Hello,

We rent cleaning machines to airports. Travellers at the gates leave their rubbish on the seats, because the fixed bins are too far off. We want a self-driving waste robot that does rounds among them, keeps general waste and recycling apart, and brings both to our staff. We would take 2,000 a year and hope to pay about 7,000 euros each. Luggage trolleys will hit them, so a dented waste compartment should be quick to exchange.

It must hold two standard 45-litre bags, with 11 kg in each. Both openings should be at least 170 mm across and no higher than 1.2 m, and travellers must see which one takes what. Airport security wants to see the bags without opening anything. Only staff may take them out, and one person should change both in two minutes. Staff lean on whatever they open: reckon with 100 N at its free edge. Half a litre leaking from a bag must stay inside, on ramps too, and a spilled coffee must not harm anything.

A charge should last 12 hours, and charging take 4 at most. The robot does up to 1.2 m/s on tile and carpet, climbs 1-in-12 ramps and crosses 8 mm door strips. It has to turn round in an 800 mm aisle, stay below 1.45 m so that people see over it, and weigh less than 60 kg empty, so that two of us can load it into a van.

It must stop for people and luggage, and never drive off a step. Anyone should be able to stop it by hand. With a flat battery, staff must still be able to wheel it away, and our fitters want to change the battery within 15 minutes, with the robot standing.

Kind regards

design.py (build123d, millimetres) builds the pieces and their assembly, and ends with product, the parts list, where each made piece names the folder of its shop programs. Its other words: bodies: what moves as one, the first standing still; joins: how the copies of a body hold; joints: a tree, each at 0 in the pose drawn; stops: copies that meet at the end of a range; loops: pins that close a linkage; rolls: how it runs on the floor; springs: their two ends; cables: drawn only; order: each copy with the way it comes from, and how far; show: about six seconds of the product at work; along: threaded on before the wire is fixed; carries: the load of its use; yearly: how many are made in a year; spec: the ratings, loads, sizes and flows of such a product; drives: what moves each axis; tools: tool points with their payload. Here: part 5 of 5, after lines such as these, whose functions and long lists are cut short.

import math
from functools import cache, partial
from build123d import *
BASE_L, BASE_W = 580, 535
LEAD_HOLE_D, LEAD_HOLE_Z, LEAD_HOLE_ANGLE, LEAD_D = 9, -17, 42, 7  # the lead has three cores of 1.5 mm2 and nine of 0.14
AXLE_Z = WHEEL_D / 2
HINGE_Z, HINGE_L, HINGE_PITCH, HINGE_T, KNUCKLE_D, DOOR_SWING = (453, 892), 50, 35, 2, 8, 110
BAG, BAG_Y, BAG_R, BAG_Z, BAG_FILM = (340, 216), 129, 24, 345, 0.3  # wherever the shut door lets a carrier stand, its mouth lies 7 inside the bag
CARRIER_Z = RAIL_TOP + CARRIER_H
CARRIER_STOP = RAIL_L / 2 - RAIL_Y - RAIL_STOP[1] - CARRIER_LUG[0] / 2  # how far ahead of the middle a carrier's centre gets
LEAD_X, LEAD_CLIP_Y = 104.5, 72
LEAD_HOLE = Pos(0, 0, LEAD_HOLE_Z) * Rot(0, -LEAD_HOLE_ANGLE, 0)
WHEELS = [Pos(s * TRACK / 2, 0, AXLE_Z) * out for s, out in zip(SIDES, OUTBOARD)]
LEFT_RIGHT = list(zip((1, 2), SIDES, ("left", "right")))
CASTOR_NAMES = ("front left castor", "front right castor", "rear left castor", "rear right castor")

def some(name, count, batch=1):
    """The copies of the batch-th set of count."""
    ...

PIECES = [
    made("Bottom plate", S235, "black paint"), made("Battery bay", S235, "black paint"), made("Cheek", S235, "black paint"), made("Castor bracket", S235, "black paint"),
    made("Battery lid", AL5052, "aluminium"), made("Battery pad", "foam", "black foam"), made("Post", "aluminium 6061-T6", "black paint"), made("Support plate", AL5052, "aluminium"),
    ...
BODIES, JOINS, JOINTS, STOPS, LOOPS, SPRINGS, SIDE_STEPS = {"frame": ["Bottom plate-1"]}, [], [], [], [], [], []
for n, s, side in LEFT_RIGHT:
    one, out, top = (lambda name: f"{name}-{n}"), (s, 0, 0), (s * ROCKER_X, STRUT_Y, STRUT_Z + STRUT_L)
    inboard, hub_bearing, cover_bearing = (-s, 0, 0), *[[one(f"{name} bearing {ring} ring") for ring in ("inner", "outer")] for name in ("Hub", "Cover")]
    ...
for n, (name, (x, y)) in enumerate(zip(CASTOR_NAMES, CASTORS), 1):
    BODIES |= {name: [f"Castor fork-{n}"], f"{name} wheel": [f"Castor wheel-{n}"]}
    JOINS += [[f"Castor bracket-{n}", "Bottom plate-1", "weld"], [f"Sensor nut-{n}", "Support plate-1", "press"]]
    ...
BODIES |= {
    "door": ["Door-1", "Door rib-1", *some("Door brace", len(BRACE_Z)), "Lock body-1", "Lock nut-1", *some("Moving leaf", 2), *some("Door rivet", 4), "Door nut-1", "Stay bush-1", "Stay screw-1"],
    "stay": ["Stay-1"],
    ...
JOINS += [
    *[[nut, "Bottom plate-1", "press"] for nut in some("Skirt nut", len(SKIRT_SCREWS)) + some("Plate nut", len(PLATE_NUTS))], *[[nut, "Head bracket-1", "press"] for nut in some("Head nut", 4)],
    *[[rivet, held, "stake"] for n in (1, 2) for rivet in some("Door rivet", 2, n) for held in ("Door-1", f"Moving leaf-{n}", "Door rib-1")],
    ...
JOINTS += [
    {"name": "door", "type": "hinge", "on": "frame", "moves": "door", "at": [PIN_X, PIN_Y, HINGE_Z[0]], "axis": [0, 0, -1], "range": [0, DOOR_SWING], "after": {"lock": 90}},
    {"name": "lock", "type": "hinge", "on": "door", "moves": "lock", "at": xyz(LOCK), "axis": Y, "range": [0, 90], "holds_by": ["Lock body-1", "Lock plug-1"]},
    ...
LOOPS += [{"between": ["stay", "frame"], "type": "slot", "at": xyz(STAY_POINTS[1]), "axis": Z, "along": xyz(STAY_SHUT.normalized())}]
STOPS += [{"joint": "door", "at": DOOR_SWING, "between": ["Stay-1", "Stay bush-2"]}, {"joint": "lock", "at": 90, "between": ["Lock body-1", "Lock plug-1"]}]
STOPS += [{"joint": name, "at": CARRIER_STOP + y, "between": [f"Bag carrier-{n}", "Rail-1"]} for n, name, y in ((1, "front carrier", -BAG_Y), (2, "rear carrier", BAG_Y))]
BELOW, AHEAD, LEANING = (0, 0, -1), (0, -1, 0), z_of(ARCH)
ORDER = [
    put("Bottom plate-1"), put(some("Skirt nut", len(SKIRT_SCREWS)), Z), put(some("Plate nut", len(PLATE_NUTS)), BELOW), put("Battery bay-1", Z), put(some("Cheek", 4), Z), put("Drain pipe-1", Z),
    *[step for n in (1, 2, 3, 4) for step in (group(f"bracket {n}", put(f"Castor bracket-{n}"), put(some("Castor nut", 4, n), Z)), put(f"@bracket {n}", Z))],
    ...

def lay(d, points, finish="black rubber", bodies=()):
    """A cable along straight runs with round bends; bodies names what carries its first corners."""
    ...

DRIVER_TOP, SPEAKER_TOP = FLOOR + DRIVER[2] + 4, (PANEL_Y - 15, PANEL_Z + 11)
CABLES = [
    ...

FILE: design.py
    *[lay(LEAD_D, [wheel * LEAD_HOLE * Pos(0, 0, 22), wheel * LEAD_HOLE * Pos(0.5, 0, 0), (s * LEAD_X, 0, AXLE_Z), (s * LEAD_X, 120, AXLE_Z), (s * 35, 120, DRIVER_TOP + 26), (s * 35, 120, DRIVER_TOP)], bodies=[f"{side} rocker"] * 3)
      for (_, s, side), wheel in zip(LEFT_RIGHT, WHEELS)],
]

BAG_KG = 11
product = {
    "name": "Waste-sorting service robot",
    "yearly": 2000,
    "pieces": {name: piece for entry in PIECES for name, piece in entry.items()},
    "bodies": BODIES,
    "joins": JOINS,
    "joints": JOINTS,
    "stops": STOPS,
    "loops": LOOPS,
    "springs": SPRINGS,
    "drives": [{"joint": f"{side} wheel", "by": [f"Stator-{n}", f"Magnet ring-{n}"], "rated": 8, "peak": 15, "speed": 834, "brake": False} for n, _, side in LEFT_RIGHT],
    "tools": [{"on": f"Bag carrier-{n}", "at": [0, y, CARRIER_Z], "payload_kg": BAG_KG} for n, y in ((1, -BAG_Y), (2, BAG_Y))],
    "rolls": {"along": AHEAD, "wheels": [[f"{side} wheel", f"Tyre-{n}"] for n, _, side in LEFT_RIGHT] + [[f"{name} wheel", f"Castor wheel-{n}"] for n, name in enumerate(CASTOR_NAMES, 1)]},
    "cables": CABLES,
    "order": ORDER,
    "show": [
        {"light": True, "seconds": 0.3}, {"move": {"roll": 600}, "seconds": 1.8}, {"move": {"lock": 90}, "seconds": 0.4}, {"move": {"door": DOOR_SWING}, "seconds": 0.9}, {"move": {"front carrier": CARRIER_STOP - BAG_Y}, "seconds": 0.8},
        {"move": {"front carrier": 0}, "seconds": 0.6}, {"move": {"door": 0}, "seconds": 0.7}, {"move": {"lock": 0}, "seconds": 0.3}, {"move": {"roll": 0}, "seconds": 1.2},
    ],
    "carries": [{"on": [carrier], "newtons": 10 * BAG_KG} for carrier in some("Bag carrier", 2)],
    "spec": {"size": [BASE_W, BASE_L, 1290], "grams": 50000, "volts": 25.6, "run_hours": 12},
}
